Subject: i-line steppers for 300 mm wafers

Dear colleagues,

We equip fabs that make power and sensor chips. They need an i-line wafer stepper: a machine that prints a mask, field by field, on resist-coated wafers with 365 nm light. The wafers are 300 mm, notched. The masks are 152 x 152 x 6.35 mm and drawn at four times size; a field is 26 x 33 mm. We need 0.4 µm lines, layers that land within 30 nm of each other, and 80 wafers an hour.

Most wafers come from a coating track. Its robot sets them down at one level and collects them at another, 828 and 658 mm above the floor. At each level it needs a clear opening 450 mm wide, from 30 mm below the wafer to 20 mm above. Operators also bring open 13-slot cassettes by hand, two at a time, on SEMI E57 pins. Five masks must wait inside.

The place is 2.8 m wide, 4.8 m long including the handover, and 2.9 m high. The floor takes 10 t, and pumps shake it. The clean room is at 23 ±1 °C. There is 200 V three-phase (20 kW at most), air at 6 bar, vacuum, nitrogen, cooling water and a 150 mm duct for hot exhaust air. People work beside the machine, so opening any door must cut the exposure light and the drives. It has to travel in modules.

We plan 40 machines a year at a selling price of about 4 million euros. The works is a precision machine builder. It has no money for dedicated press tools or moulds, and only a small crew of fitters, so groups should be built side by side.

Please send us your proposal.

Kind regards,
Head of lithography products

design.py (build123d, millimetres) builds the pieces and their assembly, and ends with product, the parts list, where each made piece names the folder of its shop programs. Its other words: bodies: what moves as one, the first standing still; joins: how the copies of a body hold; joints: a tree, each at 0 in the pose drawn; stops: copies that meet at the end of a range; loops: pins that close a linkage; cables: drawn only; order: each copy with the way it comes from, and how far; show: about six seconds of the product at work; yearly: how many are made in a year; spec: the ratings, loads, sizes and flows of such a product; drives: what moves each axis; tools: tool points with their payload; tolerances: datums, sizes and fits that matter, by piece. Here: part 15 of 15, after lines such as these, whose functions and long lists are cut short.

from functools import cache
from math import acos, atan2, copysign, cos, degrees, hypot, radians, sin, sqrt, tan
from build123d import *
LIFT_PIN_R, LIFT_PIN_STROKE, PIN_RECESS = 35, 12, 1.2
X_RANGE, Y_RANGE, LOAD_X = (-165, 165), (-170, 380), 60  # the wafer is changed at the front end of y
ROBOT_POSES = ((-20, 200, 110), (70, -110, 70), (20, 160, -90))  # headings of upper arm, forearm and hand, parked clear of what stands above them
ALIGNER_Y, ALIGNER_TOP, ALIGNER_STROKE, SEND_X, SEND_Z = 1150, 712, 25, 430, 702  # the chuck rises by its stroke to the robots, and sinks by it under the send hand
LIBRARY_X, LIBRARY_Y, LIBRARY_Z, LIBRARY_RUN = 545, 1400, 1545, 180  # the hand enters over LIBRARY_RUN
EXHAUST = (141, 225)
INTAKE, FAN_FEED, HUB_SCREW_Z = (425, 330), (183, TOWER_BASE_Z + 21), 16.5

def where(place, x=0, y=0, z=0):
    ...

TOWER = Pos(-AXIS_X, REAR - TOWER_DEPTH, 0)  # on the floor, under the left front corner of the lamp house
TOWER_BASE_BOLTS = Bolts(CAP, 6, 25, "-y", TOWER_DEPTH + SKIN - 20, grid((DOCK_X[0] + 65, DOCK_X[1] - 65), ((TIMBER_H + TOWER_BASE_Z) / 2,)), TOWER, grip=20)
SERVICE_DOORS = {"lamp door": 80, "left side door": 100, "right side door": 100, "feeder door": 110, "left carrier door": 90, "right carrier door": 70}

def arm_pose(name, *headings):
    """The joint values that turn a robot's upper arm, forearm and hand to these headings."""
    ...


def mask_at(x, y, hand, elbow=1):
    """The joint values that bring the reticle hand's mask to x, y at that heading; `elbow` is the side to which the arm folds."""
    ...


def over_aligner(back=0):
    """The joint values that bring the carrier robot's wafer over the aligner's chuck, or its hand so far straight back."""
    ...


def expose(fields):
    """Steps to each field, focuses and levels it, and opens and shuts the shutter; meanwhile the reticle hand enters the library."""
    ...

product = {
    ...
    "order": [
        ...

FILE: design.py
        *TOWER_BASE_BOLTS.steps(),
    ],
    "show": [
        # The doors are opened and the lamp is centred; the handlers are tried with the lamp off
        {"move": {"lamp latch": 90}, "seconds": 0.2},
        {"move": {**SERVICE_DOORS, "lamp x": 2, "lamp y": -2, "lamp z": 2, "reticle lift": 26, "carrier lift": 101}, "seconds": 0.7},
        # The robots reach for mask and wafers, the carrier robot over the send axis, and the stage comes to meet the send hand
        {"move": {**arm_pose("carrier", 70, -50, 180), **arm_pose("load", 60, 160, 110)}, "seconds": 0.4},
        {"move": {**mask_at(0, 0, -90, -1), **over_aligner(), "stage y": Y_RANGE[1], "stage x": LOAD_X}, "seconds": 0.7},
        # The aligner's chuck rises through the hand, finds the notch, and sinks under the send hand
        {"move": {"aligner lift": ALIGNER_STROKE, "carrier lift": 95, "reticle lift": 29, "load lift": 15, "zoom": 20, "turret": 45, "blade 1": 50, "blade 2": 50}, "seconds": 0.4},
        *[{"move": over_aligner(back), "seconds": 0.1} for back in (60, 120)],
        {"move": {**arm_pose("carrier", 70, -50, 180), "aligner turn": 270, "turret": 90}, "seconds": 0.5},
        {"move": {"aligner lift": -ALIGNER_STROKE, "lift pins": LIFT_PIN_STROKE, "wafer lift": LIFT_PIN_STROKE - PIN_RECESS, **arm_pose("carrier", *ROBOT_POSES[1])}, "seconds": 0.4},
        {"move": {"send hand": ALIGNER_Y - Y_RANGE[1], **arm_pose("reticle", *ROBOT_POSES[2]), **arm_pose("load", *ROBOT_POSES[0])}, "seconds": 0.6},
        {"move": {"send hand": 0}, "seconds": 0.5},
        {"move": {"lift pins": 0, "wafer lift": 0}, "seconds": 0.3},
        {"move": {"stage y": 0, "stage x": 0, "wafer turn": 0.5, "reticle x": 0.4, "reticle y": -0.4, "reticle turn": 0.5, **mask_at(0, 1225, -235), "reticle lift": 25, **{f"blade {k}": 9 if k % 2 else 2 for k in (1, 2, 3, 4)}}, "seconds": 0.8},
        # With the doors shut, six fields are exposed
        {"move": {**dict.fromkeys(SERVICE_DOORS, 0), **mask_at(LIBRARY_X, LIBRARY_Y - LIBRARY_RUN, -270)}, "seconds": 0.6},
        {"move": {"lamp latch": 0}, "seconds": 0.2},
        {"light": True, "seconds": 0.1},
        *expose([(-4, -2), (0, -2), (4, -2), (4, 2), (0, 2), (-4, 2)]),
    ],
    "spec": {
        "grams": 8500000,
        "wafer": 300,
        "volts": 200,
        "watts": 16000,
        "range_c": [22.9, 23.1],
        "flows": [{"of": "air", "in": where(TOWER, INTAKE[0], -150, 170), "out": where(TOWER, *EXHAUST, 1880), "bore": 40}],  # the lamp's cooling air
        "mates": [["Wafer chuck-1", "wafer chuck 300"], ["Reticle chuck-1", "mask nest 152"]],
    },
}
